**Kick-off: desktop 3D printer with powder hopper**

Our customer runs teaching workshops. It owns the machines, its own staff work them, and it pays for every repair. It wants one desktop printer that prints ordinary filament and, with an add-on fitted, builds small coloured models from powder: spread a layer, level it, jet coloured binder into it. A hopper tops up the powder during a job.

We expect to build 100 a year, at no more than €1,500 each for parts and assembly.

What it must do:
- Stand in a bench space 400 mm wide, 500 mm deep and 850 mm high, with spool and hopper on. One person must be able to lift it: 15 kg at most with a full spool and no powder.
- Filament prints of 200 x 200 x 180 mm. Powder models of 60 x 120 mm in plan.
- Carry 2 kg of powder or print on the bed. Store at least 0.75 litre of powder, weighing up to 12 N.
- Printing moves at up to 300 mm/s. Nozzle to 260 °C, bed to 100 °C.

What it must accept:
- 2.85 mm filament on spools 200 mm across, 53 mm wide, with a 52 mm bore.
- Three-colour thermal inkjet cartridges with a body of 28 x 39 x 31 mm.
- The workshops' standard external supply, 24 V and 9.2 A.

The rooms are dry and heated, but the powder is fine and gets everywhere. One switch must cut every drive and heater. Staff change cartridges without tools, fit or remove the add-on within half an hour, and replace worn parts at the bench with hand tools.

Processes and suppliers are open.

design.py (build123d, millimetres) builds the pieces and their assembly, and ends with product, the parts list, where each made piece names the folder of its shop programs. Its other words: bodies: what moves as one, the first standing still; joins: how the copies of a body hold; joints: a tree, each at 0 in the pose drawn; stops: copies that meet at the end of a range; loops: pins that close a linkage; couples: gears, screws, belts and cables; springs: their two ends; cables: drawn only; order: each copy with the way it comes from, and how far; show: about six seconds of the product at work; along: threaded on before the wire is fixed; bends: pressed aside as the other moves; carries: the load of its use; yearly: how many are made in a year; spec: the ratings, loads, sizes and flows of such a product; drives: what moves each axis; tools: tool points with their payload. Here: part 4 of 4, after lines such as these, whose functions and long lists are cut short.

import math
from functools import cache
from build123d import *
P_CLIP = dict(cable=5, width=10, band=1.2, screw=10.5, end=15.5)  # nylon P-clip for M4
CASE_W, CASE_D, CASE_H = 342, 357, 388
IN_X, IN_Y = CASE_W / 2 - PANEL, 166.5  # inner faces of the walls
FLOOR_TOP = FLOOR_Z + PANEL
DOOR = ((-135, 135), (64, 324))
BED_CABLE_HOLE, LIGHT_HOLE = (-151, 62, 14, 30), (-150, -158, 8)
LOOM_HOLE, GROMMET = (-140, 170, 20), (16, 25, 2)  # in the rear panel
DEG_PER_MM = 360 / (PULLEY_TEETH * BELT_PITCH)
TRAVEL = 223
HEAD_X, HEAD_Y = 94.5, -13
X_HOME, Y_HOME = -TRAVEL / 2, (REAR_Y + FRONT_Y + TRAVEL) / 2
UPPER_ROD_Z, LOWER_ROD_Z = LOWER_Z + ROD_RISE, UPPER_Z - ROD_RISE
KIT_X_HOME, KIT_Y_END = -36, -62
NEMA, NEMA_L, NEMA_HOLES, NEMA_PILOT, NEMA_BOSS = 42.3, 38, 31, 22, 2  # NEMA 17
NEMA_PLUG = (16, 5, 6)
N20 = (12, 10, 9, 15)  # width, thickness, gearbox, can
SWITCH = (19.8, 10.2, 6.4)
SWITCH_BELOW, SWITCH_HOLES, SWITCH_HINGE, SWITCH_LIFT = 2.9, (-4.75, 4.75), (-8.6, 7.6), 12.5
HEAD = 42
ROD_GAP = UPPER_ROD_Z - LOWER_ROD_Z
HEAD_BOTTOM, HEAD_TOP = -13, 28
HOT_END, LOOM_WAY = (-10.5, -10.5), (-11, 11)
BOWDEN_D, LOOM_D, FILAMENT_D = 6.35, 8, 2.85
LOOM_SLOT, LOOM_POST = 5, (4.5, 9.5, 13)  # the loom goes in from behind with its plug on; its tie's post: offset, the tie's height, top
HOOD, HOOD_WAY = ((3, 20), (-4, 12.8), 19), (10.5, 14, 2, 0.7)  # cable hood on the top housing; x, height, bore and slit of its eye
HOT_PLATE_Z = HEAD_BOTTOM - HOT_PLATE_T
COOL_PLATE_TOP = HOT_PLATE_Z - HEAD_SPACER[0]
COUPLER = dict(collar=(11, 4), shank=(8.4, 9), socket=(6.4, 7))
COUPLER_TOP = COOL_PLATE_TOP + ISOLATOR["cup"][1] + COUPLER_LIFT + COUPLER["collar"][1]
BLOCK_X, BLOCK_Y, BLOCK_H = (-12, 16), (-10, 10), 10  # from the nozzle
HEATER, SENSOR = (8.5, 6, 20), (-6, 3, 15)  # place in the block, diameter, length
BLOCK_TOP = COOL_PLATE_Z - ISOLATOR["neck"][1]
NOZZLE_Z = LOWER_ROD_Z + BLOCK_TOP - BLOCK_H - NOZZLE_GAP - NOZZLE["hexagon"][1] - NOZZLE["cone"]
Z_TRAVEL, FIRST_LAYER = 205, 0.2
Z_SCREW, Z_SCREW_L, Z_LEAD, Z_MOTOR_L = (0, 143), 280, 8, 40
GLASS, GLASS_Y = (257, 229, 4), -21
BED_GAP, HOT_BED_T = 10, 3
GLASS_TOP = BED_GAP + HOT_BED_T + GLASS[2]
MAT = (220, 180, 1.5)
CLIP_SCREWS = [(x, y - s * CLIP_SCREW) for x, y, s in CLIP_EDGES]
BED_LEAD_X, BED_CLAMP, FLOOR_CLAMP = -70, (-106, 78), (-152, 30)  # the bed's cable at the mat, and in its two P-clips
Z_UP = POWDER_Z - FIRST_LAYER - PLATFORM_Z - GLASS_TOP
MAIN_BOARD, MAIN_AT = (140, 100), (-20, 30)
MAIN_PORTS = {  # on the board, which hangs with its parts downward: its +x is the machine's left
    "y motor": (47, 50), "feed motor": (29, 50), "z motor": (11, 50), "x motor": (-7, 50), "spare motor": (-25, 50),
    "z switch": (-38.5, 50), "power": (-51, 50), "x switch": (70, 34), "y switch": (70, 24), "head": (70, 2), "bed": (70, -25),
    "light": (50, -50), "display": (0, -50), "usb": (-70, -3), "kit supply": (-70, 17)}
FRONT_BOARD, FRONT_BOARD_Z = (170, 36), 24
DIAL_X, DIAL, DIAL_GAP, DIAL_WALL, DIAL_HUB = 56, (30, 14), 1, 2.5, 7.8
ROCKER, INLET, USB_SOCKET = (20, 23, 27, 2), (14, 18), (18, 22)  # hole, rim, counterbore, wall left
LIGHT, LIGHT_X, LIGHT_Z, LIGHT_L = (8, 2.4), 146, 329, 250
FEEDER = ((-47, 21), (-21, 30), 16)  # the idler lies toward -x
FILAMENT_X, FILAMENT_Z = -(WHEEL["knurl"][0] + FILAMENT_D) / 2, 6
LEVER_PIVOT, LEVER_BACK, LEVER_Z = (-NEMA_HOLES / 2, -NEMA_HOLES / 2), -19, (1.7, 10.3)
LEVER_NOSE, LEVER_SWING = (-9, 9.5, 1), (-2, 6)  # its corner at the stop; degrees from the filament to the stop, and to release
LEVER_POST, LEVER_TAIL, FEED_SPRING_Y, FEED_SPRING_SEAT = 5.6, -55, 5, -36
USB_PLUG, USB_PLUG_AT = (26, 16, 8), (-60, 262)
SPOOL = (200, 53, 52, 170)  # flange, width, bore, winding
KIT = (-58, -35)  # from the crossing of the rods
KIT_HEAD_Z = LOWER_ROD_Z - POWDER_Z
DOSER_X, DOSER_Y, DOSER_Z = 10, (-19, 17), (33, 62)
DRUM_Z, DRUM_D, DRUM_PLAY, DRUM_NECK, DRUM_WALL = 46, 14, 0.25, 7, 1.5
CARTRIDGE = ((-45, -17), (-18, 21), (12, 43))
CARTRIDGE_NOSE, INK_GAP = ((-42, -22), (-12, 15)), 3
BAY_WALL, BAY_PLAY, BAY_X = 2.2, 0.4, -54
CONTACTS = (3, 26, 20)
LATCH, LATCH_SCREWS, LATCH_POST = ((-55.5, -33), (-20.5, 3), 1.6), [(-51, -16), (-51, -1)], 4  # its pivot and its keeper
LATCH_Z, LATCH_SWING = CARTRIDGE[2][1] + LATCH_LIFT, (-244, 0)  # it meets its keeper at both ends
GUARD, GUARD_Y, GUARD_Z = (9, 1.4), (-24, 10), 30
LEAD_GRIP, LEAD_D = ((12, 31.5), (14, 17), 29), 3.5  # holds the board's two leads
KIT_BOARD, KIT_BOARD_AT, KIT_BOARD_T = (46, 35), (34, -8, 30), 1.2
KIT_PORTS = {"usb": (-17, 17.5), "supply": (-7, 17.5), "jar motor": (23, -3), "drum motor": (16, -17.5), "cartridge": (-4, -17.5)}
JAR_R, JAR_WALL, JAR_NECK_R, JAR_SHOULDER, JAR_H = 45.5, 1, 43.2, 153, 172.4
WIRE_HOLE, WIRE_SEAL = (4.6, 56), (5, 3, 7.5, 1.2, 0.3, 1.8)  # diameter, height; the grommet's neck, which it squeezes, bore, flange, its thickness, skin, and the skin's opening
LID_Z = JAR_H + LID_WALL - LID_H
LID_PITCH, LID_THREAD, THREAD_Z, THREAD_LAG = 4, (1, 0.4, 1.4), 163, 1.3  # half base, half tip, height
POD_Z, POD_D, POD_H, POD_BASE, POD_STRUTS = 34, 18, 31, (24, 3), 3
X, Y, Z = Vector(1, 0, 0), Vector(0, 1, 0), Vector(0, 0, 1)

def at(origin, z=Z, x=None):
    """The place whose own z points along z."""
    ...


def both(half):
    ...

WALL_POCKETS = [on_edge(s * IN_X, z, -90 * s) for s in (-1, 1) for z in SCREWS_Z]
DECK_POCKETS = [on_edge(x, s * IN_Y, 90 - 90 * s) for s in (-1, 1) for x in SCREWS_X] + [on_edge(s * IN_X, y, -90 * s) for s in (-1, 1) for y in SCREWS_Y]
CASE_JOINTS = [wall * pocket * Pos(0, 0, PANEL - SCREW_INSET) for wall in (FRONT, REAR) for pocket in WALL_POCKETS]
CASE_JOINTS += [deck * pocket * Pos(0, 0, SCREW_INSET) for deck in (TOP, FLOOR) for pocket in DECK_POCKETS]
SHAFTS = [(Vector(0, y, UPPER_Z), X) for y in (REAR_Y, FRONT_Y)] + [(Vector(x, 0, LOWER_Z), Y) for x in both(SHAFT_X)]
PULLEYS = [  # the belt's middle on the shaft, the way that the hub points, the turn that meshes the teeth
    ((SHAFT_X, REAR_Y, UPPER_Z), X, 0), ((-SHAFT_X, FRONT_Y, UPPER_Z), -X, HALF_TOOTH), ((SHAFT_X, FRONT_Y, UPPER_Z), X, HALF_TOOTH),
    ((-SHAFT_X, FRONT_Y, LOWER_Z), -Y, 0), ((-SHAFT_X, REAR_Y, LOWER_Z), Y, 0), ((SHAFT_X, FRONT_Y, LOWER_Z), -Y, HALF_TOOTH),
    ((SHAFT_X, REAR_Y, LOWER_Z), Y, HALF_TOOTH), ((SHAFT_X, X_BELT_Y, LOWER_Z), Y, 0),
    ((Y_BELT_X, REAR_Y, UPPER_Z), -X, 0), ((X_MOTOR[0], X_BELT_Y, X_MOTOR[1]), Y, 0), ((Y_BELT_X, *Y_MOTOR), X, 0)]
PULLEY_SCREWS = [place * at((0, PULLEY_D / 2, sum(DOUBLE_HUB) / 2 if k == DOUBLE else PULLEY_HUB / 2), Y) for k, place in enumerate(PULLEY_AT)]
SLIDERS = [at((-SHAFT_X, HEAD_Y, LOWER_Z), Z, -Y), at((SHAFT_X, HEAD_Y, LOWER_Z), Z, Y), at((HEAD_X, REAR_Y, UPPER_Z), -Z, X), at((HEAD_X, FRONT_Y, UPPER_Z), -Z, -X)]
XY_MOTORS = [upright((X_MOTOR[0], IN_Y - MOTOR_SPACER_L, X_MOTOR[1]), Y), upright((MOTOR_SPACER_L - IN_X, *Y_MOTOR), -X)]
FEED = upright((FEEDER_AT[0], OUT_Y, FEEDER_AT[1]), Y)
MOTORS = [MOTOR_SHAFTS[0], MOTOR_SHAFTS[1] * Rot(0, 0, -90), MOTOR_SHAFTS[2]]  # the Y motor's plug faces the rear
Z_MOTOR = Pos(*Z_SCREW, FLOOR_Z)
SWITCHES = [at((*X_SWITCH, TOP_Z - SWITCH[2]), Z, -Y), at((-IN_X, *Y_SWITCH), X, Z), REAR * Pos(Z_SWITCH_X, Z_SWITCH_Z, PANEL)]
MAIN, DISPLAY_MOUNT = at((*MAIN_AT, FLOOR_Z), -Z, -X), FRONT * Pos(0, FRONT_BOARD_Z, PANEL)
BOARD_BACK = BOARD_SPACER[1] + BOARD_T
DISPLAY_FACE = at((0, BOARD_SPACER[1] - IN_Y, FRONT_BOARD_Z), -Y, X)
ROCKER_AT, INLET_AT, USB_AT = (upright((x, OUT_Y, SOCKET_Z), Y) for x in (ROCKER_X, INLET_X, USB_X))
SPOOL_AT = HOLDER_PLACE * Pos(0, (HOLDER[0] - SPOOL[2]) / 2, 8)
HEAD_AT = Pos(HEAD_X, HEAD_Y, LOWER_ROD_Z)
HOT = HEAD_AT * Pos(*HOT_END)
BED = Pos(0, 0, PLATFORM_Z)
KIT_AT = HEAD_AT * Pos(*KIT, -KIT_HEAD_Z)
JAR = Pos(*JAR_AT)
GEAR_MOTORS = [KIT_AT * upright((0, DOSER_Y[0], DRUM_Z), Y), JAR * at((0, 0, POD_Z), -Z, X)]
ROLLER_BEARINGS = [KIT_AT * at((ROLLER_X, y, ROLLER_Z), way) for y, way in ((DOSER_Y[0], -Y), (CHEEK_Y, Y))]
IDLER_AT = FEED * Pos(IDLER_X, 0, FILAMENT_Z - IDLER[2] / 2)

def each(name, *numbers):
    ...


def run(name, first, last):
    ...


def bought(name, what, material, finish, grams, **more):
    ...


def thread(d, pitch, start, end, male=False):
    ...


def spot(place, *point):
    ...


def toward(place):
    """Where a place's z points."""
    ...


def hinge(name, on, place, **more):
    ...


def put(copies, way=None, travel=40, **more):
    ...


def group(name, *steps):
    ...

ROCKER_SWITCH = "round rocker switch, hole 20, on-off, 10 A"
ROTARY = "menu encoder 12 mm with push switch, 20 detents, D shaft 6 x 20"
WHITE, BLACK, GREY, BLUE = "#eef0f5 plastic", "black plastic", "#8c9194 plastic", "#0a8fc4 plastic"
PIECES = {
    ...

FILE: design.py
    **bought("Wire seal", "rubber grommet for a 5 mm hole, 5 x 3, 1 mm panel, closed", "rubber", "#c9c9c4 rubber", 0.1, flexible=True),
    **bought("Head fan", "hot end fan 25 x 7, 5 V 0.4 W", "pbt", BLACK, 5),
    **bought("Collet", "push-in tube collet 6.35", "acetal", WHITE, 0.3),
    **bought("Glass", "toughened glass plate 257 x 229 x 4", "glass", "clear", 588),
    **bought("Light strip", "LED tape 24 V 1.5 W, 250 long, self-adhesive", "polyimide", WHITE, 4),
    **bought("Display", "OLED display module 128 x 64, SPI, 3.3 V", "glass", BLACK, 18),
    **bought("Card socket", "upright SD card socket", "steel", "zinc steel", 2),
    **bought("Encoder", ROTARY, "zinc steel", "zinc steel", 4.5), **bought("Encoder shaft", ROTARY, "aluminium", "aluminium", 1.4),
    **bought("Power switch", ROCKER_SWITCH, "pa66", BLACK, 4), **bought("Rocker", ROCKER_SWITCH, "pa66", BLACK, 1),
    **bought("Power inlet", "panel power socket, 4 pins, M14, 24 V 10 A", "brass", "nickel", 14, threads=[thread(INLET[0], 1, (0, 0, 0), (0, 0, -12), True)]),
    **bought("Inlet nut", "panel nut M14 x 1", "brass", "nickel", 3, threads=[thread(INLET[0], 1, (0, 0, 0), (0, 0, 3))]),
    **bought("USB socket", "panel socket USB-B, M18, with lead", "pa66", BLACK, 12, threads=[thread(USB_SOCKET[0], 1, (0, 0, 0), (0, 0, -12), True)]),
    **bought("USB nut", "panel nut M18 x 1", "pa66", BLACK, 1, threads=[thread(USB_SOCKET[0], 1, (0, 0, 0), (0, 0, 3))]),
    **bought("USB plug", "moulded USB-A plug on the kit's lead", "pvc", GREY, 6),
    **bought("Cartridge", "three-colour thermal inkjet cartridge", "ppe", BLACK, 35),
    **bought("Contact block", "spring contact block for an inkjet cartridge, with flat cable", "lcp", "#c9a227 plastic", 2),
    **bought("Spool", "spool of 2.85 mm PLA filament, 750 g", "PLA", "#3a3d42 plastic", 980, prop=True),
}

SHAFT_BODIES = {
    "rear shaft": ["Shaft-1", "Pulley-1", "Double pulley-1", "Shaft spacer-1", "Thick washer-1", *each("Set screw", 1, 9), *each("Shaft bearing inner", 1, 2)],
    "front shaft": ["Shaft-2", *each("Pulley", 2, 3), *each("Shaft spacer", 2, 3), *each("Set screw", 2, 3), *each("Shaft bearing inner", 3, 4)],
    "left shaft": ["Shaft-3", *each("Pulley", 4, 5), "Shaft washer-1", "Long spacer-1", *each("Set screw", 4, 5), *each("Shaft bearing inner", 5, 6)],
    "right shaft": ["Shaft-4", *each("Pulley", 6, 7, 8), "Shaft washer-2", "Short spacer-1", *each("Set screw", 6, 7, 8), *each("Shaft bearing inner", 7, 8)]}


def carriage(rod, *sliders):
    return [rod] + [copy for k in sliders for copy in (f"Inner slider-{k}", f"Outer slider-{k}", f"Slider bush-{k}", f"Belt spring-{k}", *each("Slider screw", 2 * k - 1, 2 * k))]


def only(*names):
    return [f"{name}-1" for name in names]


# Settings that are clamped once have no joints: the levelling nuts, the motors in their slots, the feeder's tension screw, and the jar's bracket on the crossbar
BODIES = {
    "frame": only("Rear panel"),
    "x carriage": carriage("Short rod-1", 3, 4) + ["Home rod-1", *each("Nut", 5, 6)],
    "y carriage": carriage("Long rod-1", 1, 2),
    "head": only("Lower housing", "Middle housing", "Upper housing", "Hot plate", "Cooling plate", "Isolator", "Coupler", "Hot end spring", "Heater block", "Block pin", "Nozzle",
                 "Heater", "Sensor", "Head fan", "Collet", "Tube clip", "Cable tie", "Carrier", "Cheek", "Drum bearing outer", "Round belt", "Scraper", "Gear motor", "Motor sleeve", "Funnel",
                 "Cartridge", "Contact block", "Plunger", "Plunger insert", "Flex guard", "Kit board")
    + [copy for name in ("Head bush", "Insert", "Hanger screw", "Shim", "Fan screw", "Cheek screw", "Dowel", "Felt ring", "Roller bearing outer") for copy in each(name, 1, 2)]
    + run("Head spacer", 1, 4) + run("Head screw", 1, 4) + run("Set screw", 10, 11) + run("Kit screw", 1, 9) + run("Washer", 5, 6),
    "latch": only("Latch"),
    "bed": only("Platform", "Lead nut", "Bed cover", "Heated plate", "Heater mat", "Glass", "P-clip", "P-clip screw") + run("Z bush", 1, 2) + run("Bush screw", 1, 8) + run("Lead nut screw", 1, 4)
    + run("Short screw", 1, 2) + run("Glass clip", 3, 4) + run("Clip screw", 1, 4) + run("Lock nut", 1, 4) + [copy for name in ("Bed spring", "Levelling screw", "Levelling nut") for copy in run(name, 1, 3)],
    "left clip": ["Glass clip-1"],
    "right clip": ["Glass clip-2"],
    **SHAFT_BODIES,
    "x motor": only("Stepper shaft", "Motor pulley", "Motor set screw"),
    "y motor": ["Stepper shaft-2", "Motor pulley-2", "Motor set screw-2"],
    "z screw": only("Lead screw"),
    "feed": ["Stepper shaft-3", "Feed wheel-1", "Set screw-12"],
    "feeder lever": only("Feeder lever", "Idler pin", "Idler inner"),
    "idler": only("Idler outer"),
    "drum": only("Drum", "Drum pin", "Drum pulley", "Hub screw", "Drum bearing inner", "Gear motor shaft"),
    "roller": only("Roller", "Roller pulley", "Set collar") + each("Hub screw", 2, 3) + each("Roller bearing inner", 1, 2),
    "auger": ["Auger-1", "Auger screw-1", "Gear motor shaft-2"],
    "dial": only("Dial", "Encoder shaft"),
    "rocker": only("Rocker"),
    "lid": only("Lid"),
}

BEARING_WALLS = ["Left", "Right", "Left", "Right", "Front", "Rear", "Front", "Rear"]
NUT_PANELS = ["Front"] * len(WALL_POCKETS) + ["Rear"] * len(WALL_POCKETS) + ["Top"] * len(DECK_POCKETS) + ["Floor"] * len(DECK_POCKETS)
JOINS = [
    *[[f"Shaft bearing outer-{k + 1}", f"{wall} panel-1", "press"] for k, wall in enumerate(BEARING_WALLS)],
    *[[f"Square nut-{k + 1}", f"{panel} panel-1", "press"] for k, panel in enumerate(NUT_PANELS)],
    *[[f"Inner slider-{k}", "Long rod-1" if k < 3 else "Short rod-1", "press"] for k in (1, 2, 3, 4)],
    *[[light, "Front panel-1", "glue"] for light in run("Light strip", 1, 3)],
    ["Collet-1", "Upper housing-1", "snap"], ["Collet-2", "Feeder housing-1", "snap"], ["Tube clip-1", "Collet-1", "snap"], ["Tube clip-2", "Collet-2", "snap"],
    ["Cable tie-1", "Upper housing-1", "tie"], ["Block pin-1", "Heater block-1", "press"],
    ["Heater mat-1", "Heated plate-1", "glue"], ["Glass-1", "Heated plate-1", "rests"],  # under four spring clips
    ["Idler pin-1", "Feeder lever-1", "press"], ["Spool-1", "Spool holder-1", "rests"],
    *[[part, "Display board-1", "solder"] for part in only("Display", "Card socket", "Encoder")],
    ["Dial-1", "Encoder shaft-1", "press"], ["Power switch-1", "Rear panel-1", "snap"],
    ["Drum-1", "Gear motor shaft-1", "press"], ["Drum pin-1", "Drum-1", "press"], ["Drum bearing outer-1", "Cheek-1", "press"],
    # the roller's inner rings lie between its shoulders and the set collar in front, the pulley behind
    ["Roller bearing outer-1", "Carrier-1", "press"], ["Roller bearing outer-2", "Cheek-1", "press"],
    *[[part, "Carrier-1", "press"] for part in each("Dowel", 1, 2) + each("Felt ring", 1, 2)],
    *[[part, "Carrier-1", "glue"] for part in only("Scraper", "Contact block")],
    *[join for k in (1, 2) for join in (
        [f"Foot strip-{k}", "Top panel-1", "glue"],  # double-sided tape
        [f"Foot joint-{k}", f"Foot strip-{k}", "glue"], [f"Upright-{k}", f"Foot joint-{k}", "glue"],
        [f"Corner joint-{k}", f"Upright-{k}", "glue"], [f"Corner joint-{k}", "Crossbar-1", "glue"])],
    *[[f"Insert-{k + 1}", f"{seat}-1", "press"] for k, seat in enumerate(("Upper housing", "Upper housing", "Feeder housing", "Jar bracket"))], ["Plunger insert-1", "Carrier-1", "press"],  # melted in, and held by their knurls
    ["Felt ring-3", "Auger barrel-1", "press"], ["Jar band-1", "Jar-1", "glue"], ["Feed tube-1", "Auger barrel-1", "glue"],
]

# The ranges are those with the kit on, 147.5 x 163; without the kit and its homing rod the host has its 223 x 223.
# The switches give the left and the rear end, and the controller counts to the others.
# Chute, roller and ink all reach a free heap 113 wide. A build inside a printed wall is 68 wide, from x = -46.5 to 21.5.
X_RANGE, Y_RANGE = [KIT_X_HOME - HEAD_X, X_HOME + TRAVEL - HEAD_X], [KIT_Y_END - HEAD_Y, Y_HOME - HEAD_Y]
JOINTS = [
    {"name": "x", "type": "slide", "on": "frame", "moves": "x carriage", "at": spot(HEAD_AT), "axis": [1, 0, 0], "range": X_RANGE},
    {"name": "y", "type": "slide", "on": "frame", "moves": "y carriage", "at": spot(HEAD_AT, 0, 0, ROD_GAP), "axis": [0, 1, 0], "range": Y_RANGE},
    {"name": "head", "type": "slide", "on": "x carriage", "moves": "head", "at": spot(HEAD_AT), "axis": [0, 1, 0], "range": Y_RANGE},
    {"name": "z", "type": "slide", "on": "frame", "moves": "bed", "at": spot(BED, *Z_SCREW), "axis": [0, 0, 1], "range": [round(Z_UP - Z_TRAVEL, 1), round(Z_UP, 1)]},
    *[hinge(name, "frame", at(*shaft)) for name, shaft in zip(SHAFT_BODIES, SHAFTS)],
    hinge("x motor", "frame", XY_MOTORS[0]), hinge("y motor", "frame", XY_MOTORS[1]), hinge("z screw", "frame", Z_MOTOR), hinge("feed", "frame", FEED),
    hinge("feeder lever", "frame", FEED * Pos(*LEVER_PIVOT, FILAMENT_Z), range=list(LEVER_SWING), holds_by="load"),  # the filament holds it off its stop
    hinge("idler", "feeder lever", IDLER_AT),
    hinge("drum", "head", GEAR_MOTORS[0]), hinge("roller", "head", ROLLER_BEARINGS[1]), hinge("auger", "frame", GEAR_MOTORS[1]),
    hinge("latch", "head", KIT_AT * Pos(*LATCH_SCREWS[0], LATCH_Z), range=list(LATCH_SWING), holds_by=only("Latch", "Cartridge")),
    *[hinge(name, "bed", BED * at((*CLIP_SCREWS[k], BED_GAP), way), range=[-10, 141], holds_by=[f"Lock nut-{k + 1}", f"Glass clip-{k + 1}"]) for k, (name, way) in enumerate((("left clip", -Z), ("right clip", Z)))],
    hinge("dial", "frame", DISPLAY_FACE * Pos(DIAL_X, 0)),
    hinge("rocker", "frame", ROCKER_AT * at((0, 0, 0.5), X), range=[0, 14], holds_by=only("Power switch", "Rocker")),
    {"name": "lid", "type": "screw", "on": "frame", "moves": "lid", "at": spot(JAR, 0, 0, LID_Z), "axis": [0, 0, 1], "pitch": LID_PITCH, "range": [0, 360], "comes_out": True},
]

# The motors drive the slides; the couples are listed the other way round, from the slides
COUPLES = [
    {"follows": "right shaft", "drive": "x", "ratio": DEG_PER_MM, "between": ["Pulley-7", "Inner slider-3"], "belt": "Long belt-3"},
    {"follows": "left shaft", "drive": "right shaft", "between": ["Pulley-4", "Pulley-6"], "belt": "Long belt-4"},
    {"follows": "x motor", "drive": "right shaft", "between": ["Motor pulley-1", "Pulley-8"], "belt": "Short belt-1"},
    {"follows": "rear shaft", "drive": "y", "ratio": DEG_PER_MM, "between": ["Double pulley-1", "Inner slider-1"], "belt": "Long belt-1"},
    {"follows": "front shaft", "drive": "rear shaft", "between": ["Pulley-3", "Pulley-1"], "belt": "Long belt-2"},
    {"follows": "y motor", "drive": "rear shaft", "between": ["Motor pulley-2", "Double pulley-1"], "belt": "Short belt-2"},
    {"follows": "z screw", "drive": "z", "ratio": -360 / Z_LEAD, "between": ["Lead screw-1", "Lead nut-1"], "unit": True},
    {"follows": "roller", "drive": "drum", "between": ["Roller pulley-1", "Drum pulley-1"], "belt": "Round belt-1"},
]

# Steppers are reckoned at half their holding torque: 0.18 N m on a pitch radius of 6.37 gives 28 N.
# The Z screw doesn't lock itself: without current a loaded bed sinks until its bushes stand on the floor.
DRIVES = [
    {"joint": "x", "by": ["Stepper caps-1", "Stepper shaft-1"], "rated": 28, "peak": 56, "speed": 300},
    {"joint": "y", "by": ["Stepper caps-2", "Stepper shaft-2"], "rated": 28, "peak": 56, "speed": 300},
    {"joint": "z", "by": ["Z motor caps-1", "Lead screw-1"], "rated": 90, "peak": 145, "speed": 40},
    {"joint": "feed", "by": ["Stepper caps-3", "Stepper shaft-3"], "rated": 0.18, "peak": 0.36, "speed": 640},
    {"joint": "drum", "by": ["Gear motor-1", "Gear motor shaft-1"], "rated": 0.03, "peak": 0.11, "speed": 600},
    {"joint": "auger", "by": ["Gear motor-2", "Gear motor shaft-2"], "rated": 0.03, "peak": 0.11, "speed": 600},
]


def case_nuts(first, last, way):
    return put(run("Square nut", first, last), way, 10)


def case_screws(way, first=1, last=len(CASE_JOINTS)):
    """Those of the numbers first to last that go in from that side."""
    return put([f"Case screw-{k}" for k in range(first, last + 1) if Plane(CASE_JOINTS[k - 1]).y_dir.dot(way) > 0.5], way, 25)


def bearings(way, *numbers):
    return [put([f"Shaft bearing outer-{k}", f"Shaft bearing inner-{k}"], way, 10) for k in numbers]


def limit_switch(k, lever, way):
    return [put([f"Limit switch-{k}", lever], way, 15), put(each("Switch screw", 2 * k - 1, 2 * k), -way, 20)]


def board_stack(first, board, way):
    numbers = (first, first + 3)
    return [put(run("Board screw", *numbers), -way, 25), put(run("Board spacer", *numbers), way, 20), put(board, way, 30), put(run("Standoff", *numbers), way, 30)]


def slider_steps(k):
    out = -Plane(SLIDERS[k - 1]).y_dir
    return put(f"Inner slider-{k}", out, 40), put(f"Slider bush-{k}", out, 20), put(f"Belt spring-{k}", out, 20), put(f"Outer slider-{k}", out, 40), put(each("Slider screw", 2 * k - 1, 2 * k), out, 20)


def motor_steps(k, washers):
    """The short belt is hung on the pulley first; its other end takes the shaft later."""
    way = Plane(XY_MOTORS[k - 1]).z_dir
    return [group(f"motor {k}", put([f"Stepper {part}-{k}" for part in ("caps", "stator", "shaft")]), put(f"Motor pulley-{k}", way, 30), put(f"Motor set screw-{k}", Z, 10),
                  put(f"Motor spacer-{k}", way, 30), put(f"Short belt-{k}", in_place="wound")),
            put(f"@motor {k}", -way, 20), put(run(washers, 1, 4), way, 10), put(run("Motor screw", 4 * k - 3, 4 * k), way, 40)]


def small_bearing(name, k, way, travel=8):
    return put([f"{name} bearing outer-{k}", f"{name} bearing inner-{k}"], way, travel)


SLIDER_STEPS = [slider_steps(k) for k in (1, 2, 3, 4)]
ORDER = [
    group("lever", put("Feeder lever-1"), put(only("Idler inner", "Idler outer"), -X, 15), put("Idler pin-1", Y, 16)),
    group("spring", put("Spring seat-1"), put("Feeder spring-1", -X, 8)),
    group("rear", put("Rear panel-1"), put("Grommet-1", Y, 12), *bearings(-Y, 6, 8), case_nuts(7, 12, -Y), *limit_switch(3, "Switch lever-2", -Y), *motor_steps(1, "Washer"),
          put([f"Stepper {part}-3" for part in ("caps", "stator", "shaft")], -Y, 30), put("Feed wheel-1", Y, 20), put("Set screw-12", Z, 10), put("Feeder housing-1", Y, 30), put("Insert-3", X, 8),
          put("@lever", Y, 25), put("@spring", Y, 20), put("Tension screw-1", X, 15),
          put("Feeder cover-1", Y, 15), put(run("Feeder screw", 1, 4), Y, 35), put("Collet-2", Z, 15), put("Tube clip-2", -X, 12),
          put(only("Right cover", "Left cover"), -Y, 80), put(run("Cover screw", 1, 4), Y, 15), put(run("Nut", 1, 4), -Y, 10), put("Spool holder-1", Y, 15), put(run("Holder screw", 1, 3), Y, 15)),
    put("@rear"),

    group("hot bed", put("Heated plate-1"), put("Heater mat-1", -Z, 10), put(each("Glass clip", 1, 2), -Y, 20), put(each("Glass clip", 3, 4), Y, 20),
          put(run("Clip screw", 1, 4), Z, 15), put(run("Lock nut", 1, 4), -Z, 8)),
    group("bed", put("Platform-1"), put(each("Z bush", 1, 2), -Z, 60), put(run("Bush screw", 1, 8), -Z, 15), put("P-clip-1", Z, 10), put("P-clip screw-1", Z, 12),
          put(run("Bed spring", 1, 3), Z, 10), put("@hot bed", Z, 10), put(run("Levelling screw", 1, 3), Z, 30), put(run("Levelling nut", 1, 3), -Z, 15), put("Glass-1", X, 270)),
    group("floor", put("Floor panel-1"), case_nuts(21, 28, -Z), *board_stack(1, "Main board-1", -Z), put("Main cover-1", -Z, 20), put(run("Short screw", 3, 6), -Z, 10),
          put("P-clip-2", Z, 10), put("P-clip screw-2", Z, 12), put(only("Z motor caps", "Z motor stator", "Lead screw", "Lead nut"), -Z, 290), put(run("Floor screw", 5, 8), Z, 15),
          put("@bed", Z, 100), put(run("Lead nut screw", 1, 4), Z, 12), put("Bed cover-1", Z, 90), put(each("Short screw", 1, 2), Z, 10)),
    put("@floor", -Y, 80), case_screws(Y, 21),

    group("block", put("Heater block-1"), put("Block pin-1", Z, 20), put(only("Heater", "Sensor"), Y, 25), put("Set screw-10", -X, 10), put("Set screw-11", X, 10)),
    group("hot end", put("Cooling plate-1"), put("Isolator-1", Z, 20), put("@block", -Z, 15), put("Nozzle-1", -Z, 10),  # the isolator is turned into the block by its cross hole
          put(run("Head spacer", 1, 4), Z, 10), put("Coupler-1", Z, 25), put("Hot end spring-1", Z, 15)),
    group("upper housing", put("Upper housing-1"), put(each("Insert", 1, 2), Z, 8)),
    group("head", put("@hot end"), put("Hot plate-1", Z, 10), put("Lower housing-1", Z, 10), put("Head bush-1", Z, 15), put("Middle housing-1", Z, 15),
          put("Head bush-2", Z, 15), put("@upper housing", Z, 15), put(run("Head screw", 1, 4), Z, 60), put("Collet-1", Z, 15), put("Tube clip-1", X, 8),
          put("Head fan-1", Y, 10), put(each("Fan screw", 1, 2), Y, 15), put("Cable tie-1", in_place="tied")),
    group("gantry", put("@head"), put("Long rod-1", -X, 290), put("Short rod-1", -Y, 180),
          *[step for steps in SLIDER_STEPS for step in steps[:3]],
          put(each("Shaft", 1, 2), X, 300), put(each("Shaft", 3, 4), Y, 200),
          *[step for k in (3, 4, 5, 6, 7, 0, 1, 2) for step in (put(f"Pulley-{k + 1}", PULLEYS[k][1], 50), put(f"Set screw-{k + 1}", toward(PULLEY_SCREWS[k]), 10))],
          put("Double pulley-1", -X, 50), put("Set screw-9", Z, 10),
          put(each("Shaft spacer", 1, 3), X, 25), put(["Shaft spacer-2", "Thick washer-1"], -X, 25), put(each("Shaft washer", 1, 2), -Y, 15), put(only("Long spacer", "Short spacer"), Y, 35),
          *[put(belt_, in_place="wound") for belt_ in run("Long belt", 1, 4)],  # looped over the free ends of the shafts
          *[step for steps in SLIDER_STEPS for step in steps[3:]],
          put("Home rod-1", -X, 45), put("Nut-5", X, 8), put("Nut-6", -X, 80)),
    put("@gantry", -Y, 30),
    group("top", put("Top panel-1"), case_nuts(13, 20, -Z), *limit_switch(1, "Long switch lever-1", -Z)),
    put("@top", path=[[0, -8, 0], [0, 0, 40]]), case_screws(Y, 13, 20),
    put(each("Z rod", 1, 2), -Z, 340), put(each("Z cap", 1, 2), -Z, 50), put(run("Floor screw", 1, 4), -Z, 50),  # with the machine on its back
    put(only("Power switch", "Rocker"), Y, 30), put(only("Power inlet", "USB socket"), Y, 30), put(only("Inlet nut", "USB nut"), -Y, 25),
    group("display", put("Display board-1"), put(only("Display", "Card socket"), -Y, 10), put(only("Encoder", "Encoder shaft"), -Y, 10)),
    group("front", put("Front panel-1"), *bearings(Y, 5, 7), case_nuts(1, 6, Y), put(run("Light strip", 1, 3), Y, 10), *board_stack(5, "@display", Y),
          put("Display cover-1", Y, 20), put(run("Short screw", 7, 10), Y, 10), put("Dial-1", -Y, 20)),
    put("@front", -Y, 60), case_screws(-Y),
    group("left", put("Left panel-1"), *bearings(X, 1, 3), *limit_switch(2, "Switch lever-1", X), *motor_steps(2, "Large washer")),
    put("@left", -X, 80), case_screws(-X),
    group("right", put("Right panel-1"), *bearings(-X, 2, 4)),
    put("@right", X, 30), case_screws(X),
    put("Spool-1", path=[[0, 0, 4], [0, 70, 0]]),

    group("cheek", put("Cheek-1"), small_bearing("Roller", 2, -Y), small_bearing("Drum", 1, -Y)),
    group("drum", put("Drum-1"), put("Drum pin-1", Y, 15)),
    group("kit", put("Carrier-1"), put("Plunger insert-1", Y, 10), small_bearing("Roller", 1, Y, 60), put(each("Dowel", 1, 2), Y, 12),
          put(only("Gear motor", "Gear motor shaft"), -Y, 20), put("Motor sleeve-1", -Y, 35), put(each("Kit screw", 1, 2), -Y, 35),
          put("Felt ring-1", Y, 40), put("@drum", Y, 40), put("Felt ring-2", Y, 20), put("Roller-1", Y, 60), put("Scraper-1", Y, 50), put("@cheek", Y, 20), put(each("Cheek screw", 1, 2), Y, 12),
          put(only("Drum pulley", "Roller pulley"), Y, 16), put(each("Hub screw", 1, 2), Z, 10), put("Set collar-1", -Y, 10), put("Hub screw-3", -Z, 10), put("Round belt-1", in_place="wound"),
          put("Contact block-1", Z, 40), put("Cartridge-1", Z, 50), put("Plunger-1", Y, 12), put("Latch-1", Z, 10), put(each("Washer", 5, 6), Z, 8), put(each("Kit screw", 3, 4), Z, 10),
          put("Flex guard-1", -X, 15), put(each("Kit screw", 5, 6), -X, 15), put("Kit board-1", Z, 5), put(each("Kit screw", 7, 8), Z, 10)),
    put(each("Shim", 1, 2), Z, 30), put("@kit", path=[[0, 0, 1], [-6, 0, 0], [0, -6, 0], [0, 0, 120]]), put(each("Hanger screw", 1, 2), Z, 20), put("Funnel-1", Z, 30), put("Kit screw-9", path=[[-50, 0, 0], [0, 0, 80]]),

    group("stand", put("Crossbar-1"), put("Corner joint-1", -X, 35), put("Corner joint-2", X, 35),
          put(each("Upright", 1, 2), -Z, 30), put(each("Foot joint", 1, 2), -Z, 35), put(each("Foot strip", 1, 2), -Z, 10)),
    put("@stand", Z, 30),
    group("bracket", put("Jar bracket-1"), put("Insert-4", Z, 8)),
    group("auger", put("Auger barrel-1"), put(["Gear motor-2", "Gear motor shaft-2"], Z, 15), put("Motor cap-1", Z, 35), put(run("Kit screw", 10, 12), Z, 35),
          put("Felt ring-3", path=[[0, 0, -12], [0, -25, 0]]), put("Auger-1", -Z, 60), put("Auger screw-1", -Y, 15)),
    group("jar", put("Jar-1"), put("Wire seal-1", -Y, 8), put("Jar band-1", -Y, 15), put("@auger", Z, 190), put("@bracket", -Z, 40), put("Outlet-1", -Z, 15),
          put(run("Outlet screw", 1, 3), -Z, 20), put("Feed tube-1", -Z, 15)),
    put("@jar", -Y, 40), put("Clamp knob-1", -Z, 12), put("USB plug-1", Z, 10), put("Lid-1", Z, 20, lead=LID_PITCH, at=spot(JAR)),
]


# ================================================================ cables
# Rails. 24 V 9.2 A from the outside supply: inlet, rocker switch, 10 A fuse on the main board, and a 1 A fuse there for the kit's lead.
#   5 V 1 A from the main board's converter, for logic, display board and head fan.
#   16 V 1 A from the kit board's converter, for nozzles and motors; from that 9 V for the cartridge's logic and 3.3 V for the board's.
# Main board. X, Y, Z and feeder steppers (1.4 to 1.7 A): an A4988 and a four-core lead each. Three limit switches: an input and a pair each.
#   Nozzle heater (1.5 A): a MOSFET in each of its leads, on two pins of the processor; with its PT100 and the head fan, through the head's loom.
#   Bed heater (5.8 A): a MOSFET; with its PT100, through the bed's cable. Light strips (0.2 A): a MOSFET. Display, dial and card: the ribbon.
# Kit board. Drum and jar motors (12 V by pulses, 0.3 A stalled): a MOSFET, a diode and a pair each. Cartridge: level shifters, two firing switches and the flat cable.
#   Its lead has six cores: 24 V, ground, X step, X direction, X switch and a gate that the G-code sets. The kit counts the X steps, and fires and doses by that count.
# The rocker switch cuts all drives and heaters of printer and kit. The printer has no other stop, and no brakes or encoders on its axes.
def cable(d, finish, *parts):
    return {"d": d, "finish": finish, "through": [station for part in parts for station in part]}


def station(body, point, way):
    return [[body, [round(v, 2) for v in point], [round(v, 3) for v in Vector(way).normalized()]]]


def laid(body, radius, *points, place=Location()):
    """Stations along straight runs through points, with a bend of that radius at each corner."""
    points = [(place * Pos(*p)).position for p in points]
    runs = [(b - a).normalized() for a, b in zip(points, points[1:])]
    stations = station(body, points[0], runs[0])
    for corner, before, after in zip(points[1:], runs, runs[1:]):
        back = radius * math.tan(math.radians(before.get_angle(after)) / 2)
        stations += station(body, corner - before * back, before) + station(body, corner + after * back, after)
    return stations + station(body, points[-1], runs[-1])


def fixed(d, finish, *points, body="frame", place=Location()):
    return cable(d, finish, laid(body, BEND * d, *points, place=place))


def mouth(board, socket, high, back, aside):
    """A point in front of a socket on a board's edge, in the board's frame."""
    x, y = socket
    out = Vector(math.copysign(1, x), 0) if abs(x) == board[0] / 2 else Vector(0, math.copysign(1, y))
    return Vector(x, y, high) + out * back + Z.cross(out) * aside


def port(name, back=0, aside=0):
    return Vector(spot(MAIN, *mouth(MAIN_BOARD, MAIN_PORTS[name], BOARD_BACK + 3, back, aside)))


def into(name, back, aside=0):
    return port(name, back, aside), port(name, 0, aside)


def plug(motor, out=0, long=NEMA_L):
    """A point in front of a stepper's socket."""
    return Vector(spot(motor, 0, -NEMA / 2 - NEMA_PLUG[1] - out, 1.5 + NEMA_PLUG[2] / 2 - long))


def tags(k, pole, out=0):
    """A point in front of a limit switch's common or its normally open tag."""
    return Vector(spot(SWITCHES[k], 4.4 * pole - 3.6, -SWITCH_BELOW - 5 - out, SWITCH[2] / 2))


def kit_port(name, back=0, aside=0):
    """In the kit's frame."""
    return Vector(*KIT_BOARD_AT) + mouth(KIT_BOARD, KIT_PORTS[name], KIT_BOARD_T + 1.6, back, aside)


def in_hood(y, x, z):
    """A point on a line through the hood's eye, in the kit's frame."""
    return Vector(HOOD_WAY[0] - KIT[0] + x, y - KIT[1], KIT_HEAD_Z + HEAD_TOP + HOOD_WAY[1] + z)


def arch(rise, fall):
    """From the head over to the rear panel, shifted off the loom by rise and fall."""
    return station("head", Vector(46, 28, 455) + Vector(rise), (-0.5, 0.4, 0.8)) + station("frame", Vector(-108, 200, 470) + Vector(fall), (-0.2, 0.2, -1))


BEND = 3.4  # radius, in diameters
UNDER = port("head").Z  # the runs under the floor
CORD, WIRE, RED, RIBBON = "black rubber", "#e4e4e0 plastic", "#a3231b plastic", "#a9adb1 plastic"
POLES = ((-1, CORD), (1, RED))
LOOM_X, LOOM_Z = LOOM_HOLE[:2]
LOOM_FOOT = Vector(*LOOM_WAY, HOT_PLATE_Z - 1)
HEAT_Z, HEAT_Y = BLOCK_TOP - BLOCK_H / 2, HOT_END[1] + BLOCK_Y[1]
FEED_IN, FEED_OUT = (Vector(spot(FEED, FILAMENT_X, y, FILAMENT_Z)) for y in FEEDER[1])
ROCKER_TAGS = [Vector(spot(ROCKER_AT, 0, y, -23)) for y in (4, -4)]
INLET_PINS = [Vector(spot(INLET_AT, 0, y, -20)) for y in (3, -3)]
LIGHT_Y, LIGHT_ENDS = 1.2 - IN_Y, [sum(DOOR[1]) / 2 + s for s in both(LIGHT_L / 2)]
N20_TAGS = -N20[2] - N20[3] - 2.5
CLAMPED_Z = P_CLIP["band"] + P_CLIP["cable"] / 2

CABLES = [
    # steppers and limit switches
    fixed(4.5, WIRE, plug(MOTORS[0]), plug(MOTORS[0], 60), (140, 120, 80), (140, 120, UNDER + 6), (60, 112, UNDER + 6), port("x motor", 30) + Z * 4, port("x motor")),
    fixed(4.5, WIRE, plug(MOTORS[1]), plug(MOTORS[1], 4) - X * 12, (-155.5, 158, 280), (-155.5, 156, 190), (-152, 146, 70), (-152, 146, UNDER), (-110, 102, UNDER), *into("y motor", 18)),
    fixed(4.5, WIRE, plug(MOTORS[2]), plug(MOTORS[2], 25), (-133, 118, 160), (-133, 118, UNDER), *into("feed motor", 30)),
    fixed(4.5, WIRE, plug(Z_MOTOR, 0, Z_MOTOR_L), plug(Z_MOTOR, 12, Z_MOTOR_L), *into("z motor", 12)),
    *[fixed(1.2, finish, tags(0, s), tags(0, s, 12), (-162 + s, 164, 345), (-162 + s, 164, 150), (-154 + s, 153, 70), (-154 + s, 153, UNDER + 4), (-154 + s, 100, UNDER + 4), *into("x switch", 30, s)) for s, finish in POLES],
    *[fixed(1.2, finish, tags(1, s), (-162.5, 157 + s, tags(1, s).Z), (-162.5, 157 + s, 150), (-155.5, 130 + s, 70), (-155.5, 130 + s, UNDER - 4), (-158, 90, UNDER - 4 + s), *into("y switch", 30, s)) for s, finish in POLES],
    *[fixed(1.2, finish, tags(2, s), tags(2, s, 14), (26 + s, 110, UNDER - 4), *into("z switch", 14, s)) for s, finish in POLES],

    # supply, computer, display and lights
    fixed(2.6, RED, INLET_PINS[0], INLET_PINS[0] - Y * 18, ROCKER_TAGS[0] - Y * 15, ROCKER_TAGS[0]),
    fixed(2.6, RED, ROCKER_TAGS[1], ROCKER_TAGS[1] - Y * 25, *into("power", 14, 2.5)),
    fixed(2.6, CORD, INLET_PINS[1], INLET_PINS[1] - Y * 35, *into("power", 10, -2.5)),
    fixed(4, CORD, spot(USB_AT, 0, 0, -20), spot(USB_AT, 0, 0, -70), *into("usb", 40)),
    fixed(1, RIBBON, *into("display", 20)[::-1], (-100, -125, 24), *[spot(DISPLAY_FACE, -FRONT_BOARD[0] / 2 - back, 0, 3) for back in (15, 0)]),
    *[fixed(1.2, finish, *into("light", 20, s)[::-1], (LIGHT_HOLE[0] + s, LIGHT_HOLE[1], UNDER), (LIGHT_HOLE[0] + s, LIGHT_HOLE[1], FLOOR_TOP + 5),
            (2 * s - LIGHT_X, LIGHT_Y, LIGHT_ENDS[0] - 5), (2 * s - LIGHT_X, LIGHT_Y, LIGHT_ENDS[0])) for s, finish in POLES],
    *[fixed(1.2, finish, (side * (LIGHT_X - 2 * s), LIGHT_Y, LIGHT_ENDS[1]), (side * (LIGHT_X - 2 * s), LIGHT_Y, LIGHT_Z - 2 * s), (side * LIGHT_L / 2, LIGHT_Y, LIGHT_Z - 2 * s)) for side in (-1, 1) for s, finish in POLES],

    # bed: 300 hang free between the two P-clips, of which the bed's top position takes 275; lower down the loop lies forward beside the glass
    cable(P_CLIP["cable"], CORD,
          laid("bed", 17, (BED_LEAD_X, GLASS_Y + MAT[1] / 2, BED_GAP - 3), (BED_LEAD_X, 101, 6), (BED_CLAMP[0], 101, CLAMPED_Z), (BED_CLAMP[0], 55, CLAMPED_Z), (-128, 54, CLAMPED_Z), place=BED),
          station("frame", (-147, 42, 220), (-0.1, -0.35, -0.9)), station("frame", (-145, 18, 160), (0.05, -0.55, -0.8)), station("frame", (-147, -30, 90), (-0.1, -0.1, -1)),
          station("frame", (FLOOR_CLAMP[0], -2, 56), (0, 1, -0.15)),
          laid("frame", 17, (FLOOR_CLAMP[0], FLOOR_CLAMP[1] - 8, FLOOR_TOP + CLAMPED_Z), (FLOOR_CLAMP[0], BED_CABLE_HOLE[1], FLOOR_TOP + CLAMPED_Z), (*BED_CABLE_HOLE[:2], UNDER - 14),
               (-140, port("bed").Y, UNDER - 14), port("bed"))),

    # head: loom, heater, sensor and fan, filament tube, filament
    cable(LOOM_D, CORD, laid("head", 0, LOOM_FOOT, (*LOOM_WAY, HEAD_TOP + LOOM_POST[2]), place=HEAD_AT), arch((0, 0, 0), (0, 0, 0)),
          laid("frame", BEND * LOOM_D, (-122, 205, 330), (LOOM_X, 205, 240), (LOOM_X, 205, LOOM_Z), (LOOM_X, 138, LOOM_Z), (LOOM_X - 3, 136, UNDER - 10), (-138, port("head").Y, UNDER - 10), port("head"))),
    *[fixed(1, finish, (HOT_END[0] + x + s * 0.7, HEAT_Y, HEAT_Z), (HOT_END[0] + x + s * 0.7, 6, HEAT_Z), (way + s * 0.7, 11, HEAT_Z + 5), (way + s * 0.7, 11, COOL_PLATE_TOP + 5),
            LOOM_FOOT + Vector(way + 2.5 + s * 0.7, 0, -5), LOOM_FOOT + X * (way + 2.5 + s * 0.7), body="head", place=HEAD_AT)
      for x, way, finish in ((HEATER[0], -1, "#a3231b silicone"), (SENSOR[0], -4, "white silicone")) for s in (-1, 1)],
    *[fixed(0.9, finish, (s * 0.6 - 11, HEAD / 2, -28), (s * 0.6 - 11, 13, -28), LOOM_FOOT + Vector(s * 0.6, 2), body="head", place=HEAD_AT) for s, finish in POLES],
    cable(BOWDEN_D, "#cfd6e2 plastic", laid("head", 0, (0, 0, COUPLER_TOP + COUPLER["shank"][1] - COUPLER["socket"][1]), (0, 0, HEAD_TOP + 6), place=HOT), arch((17, -20, 8), (2, -12, 0)),
          laid("frame", 0, FEED_OUT + Z * 20, FEED_OUT - Z * 16)),
    cable(FILAMENT_D, "#3a3d42 plastic", station("frame", spot(SPOOL_AT, 0, -SPOOL[3] / 2 - FILAMENT_D / 2, 20), -X), station("frame", (-92, 192, 105), (-0.65, -0.15, 0.75)), laid("frame", 0, FEED_IN - Z * 40, FEED_OUT - Z * 16)),

    # kit: USB, supply and steps, jar motor, drum motor, cartridge. 430 of the jar's wires hang free, of which the head's far corner takes 385
    cable(LEAD_D, WIRE, laid("head", 12, kit_port("usb"), kit_port("usb", 41), kit_port("usb", 43) + Z * 85, place=KIT_AT), arch((-2, 6, -2), (0, 6, 0)),
          laid("frame", 20, (-122, 212, 330), (-122, 225, 100), (-122, USB_PLUG_AT[1], USB_PLUG[2] / 2), (*USB_PLUG_AT, USB_PLUG[2] / 2))),
    cable(LEAD_D, CORD, laid("head", 12, kit_port("supply"), kit_port("supply", 41), kit_port("supply", 43) + Z * 85, place=KIT_AT), arch((3, 6, 0), (6, 0, 0)),
          laid("frame", 12, (-116, 205, 330), (LOOM_X + 6, 205, 240), (LOOM_X + 6, 205, LOOM_Z), (LOOM_X + 6, 146, LOOM_Z), (LOOM_X + 7, 146, UNDER - 8), (-100, 124, UNDER - 8), (-60, 116, UNDER + 10), (80, 100, UNDER + 10), *into("kit supply", 30))),
    *[cable(0.8, finish, laid("frame", BEND * 0.8, spot(GEAR_MOTORS[1], 4 * s, 0, N20_TAGS), spot(JAR, s / 2, -3, POD_Z - N20_TAGS), spot(JAR, s / 2, -14, POD_Z - N20_TAGS), spot(JAR, s / 2, -30, WIRE_HOLE[1]),
                              spot(JAR, s / 2, -JAR_R - 6, WIRE_HOLE[1]), spot(JAR, 6 + s / 2, -JAR_R - 4, WIRE_HOLE[1] - 14)),
            station("frame", (18 + s / 2, -72, 585), (0.35, 0.45, -0.8)), station("frame", (37 + s / 2, -8, 525), (0.3, 0.7, -0.65)),
            station("head", (92 + s / 2, 88, 422), (0.45, 0.3, -0.85)), station("head", (106 + s / 2, 70, 392), (0.05, -0.95, -0.25)),
            laid("head", BEND * 0.8, in_hood(24, s / 2, 0), in_hood(-30, s / 2, 0), kit_port("jar motor", 11.5 + s / 2, 16), kit_port("jar motor", 11.5 + s / 2, -s / 2), kit_port("jar motor", 0, -s / 2), place=KIT_AT))
      for s, finish in POLES],
    *[fixed(0.8, WIRE, (4 * s, DOSER_Y[0] + N20_TAGS, DRUM_Z), (4 * s, s / 2 - 51, DRUM_Z), (20, s / 2 - 48, DRUM_Z - 4), kit_port("drum motor", 10, s / 2), kit_port("drum motor", 0, s / 2), body="head", place=KIT_AT) for s in (-1, 1)],
    fixed(0.4, "#c98a2b plastic", (CARTRIDGE[0][0] - CONTACTS[0], 0, GUARD_Z), (BAY_X - 4, 0, GUARD_Z), (BAY_X - 4, -29, GUARD_Z), (-45, -29, 24), (0, -29, 24), kit_port("cartridge", 5), kit_port("cartridge"), body="head", place=KIT_AT),
]


def head_to(x, y, hop=0, **more):
    """A move of the rods' crossing to x, y, with the bed sunk by hop under its working height."""
    return {"x": x - HEAD_X, "y": y - HEAD_Y, "z": round(Z_UP - hop, 1), **more}


# Only while it spreads is the roller on the powder. For ink and wall the bed sinks, and the wall is laid as a free strand whose top stays under the roller.
SHOW = [
    {"move": head_to(82, -51, 1), "seconds": 1},  # under the tube
    {"light": True, "move": {"auger": -540}, "seconds": 0.7},  # refill
    {"move": head_to(12, 45, 1), "seconds": 0.7},
    {"move": head_to(12, 45), "seconds": 0.1},
    {"move": head_to(87, 45, drum=-720), "seconds": 1.2, "steady": True},  # spread and roll
    {"move": head_to(109, 45, 0.5), "seconds": 0.3},
    {"move": head_to(46, 45, 0.5), "seconds": 0.5, "steady": True},  # ink
    {"move": head_to(31.5, 45, 0.5), "seconds": 0.2},
    {"move": head_to(31.5, -10, 0.5, feed=20), "seconds": 0.6, "steady": True},  # two sides of the retaining wall
    {"move": head_to(-35.5, -10, 0.5, feed=45), "seconds": 0.7, "steady": True},
    {"move": head_to(HEAD_X, HEAD_Y, 110), "seconds": 1.5},
]

product = {
    "name": "Desktop 3D printer with a colour powder kit and hopper jar",
    "yearly": 100,
    "pieces": PIECES,
    "bodies": BODIES,
    "joins": JOINS,
    "joints": JOINTS,
    "loops": [{"between": ["y carriage", "head"], "type": "slot", "at": spot(HEAD_AT, 0, 0, ROD_GAP), "axis": [0, 0, 1], "along": [1, 0, 0]}],  # the upper ball bush on the long rod
    "couples": COUPLES,
    "drives": DRIVES,
    "stops": [{"joint": "feeder lever", "at": LEVER_SWING[0], "between": only("Feeder lever", "Feeder housing")},
              *[{"joint": "latch", "at": end, "between": only("Latch", "Carrier")} for end in LATCH_SWING]],
    "springs": [{"copy": "Feeder spring-1", "from": ["frame", spot(FEED, FEED_SPRING_SEAT, FEED_SPRING_Y, FILAMENT_Z)], "to": ["feeder lever", spot(FEED, LEVER_BACK, FEED_SPRING_Y, FILAMENT_Z)]}],
    "bends": [["Long switch lever-1", "Home rod-1"], ["Switch lever-1", "Long rod-1"], ["Switch lever-2", "Platform-1"], ["Latch-1", "Cartridge-1"], ["Glass clip-1", "Glass-1"], ["Glass clip-2", "Glass-1"]],
    "tools": [{"on": "Nozzle-1", "at": spot(HOT, 0, 0, NOZZLE_Z - LOWER_ROD_Z), "payload_kg": 0.1}, {"on": "Glass-1", "at": spot(BED, 0, GLASS_Y, GLASS_TOP), "payload_kg": 2},
              {"on": "Cartridge-1", "at": spot(KIT_AT, *(sum(span) / 2 for span in CARTRIDGE_NOSE), INK_GAP), "payload_kg": 0}],
    "carries": [{"on": ["Glass-1"], "newtons": 20}, {"on": ["Jar-1"], "newtons": 12}],
    "cables": CABLES,
    "order": ORDER,
    "show": SHOW,
    "spec": {"grams": 12600, "volts": 24, "watts": 220, "size": [CASE_W, None, None], "hot": {"Heater-1": 260, "Heater mat-1": 100}},
}
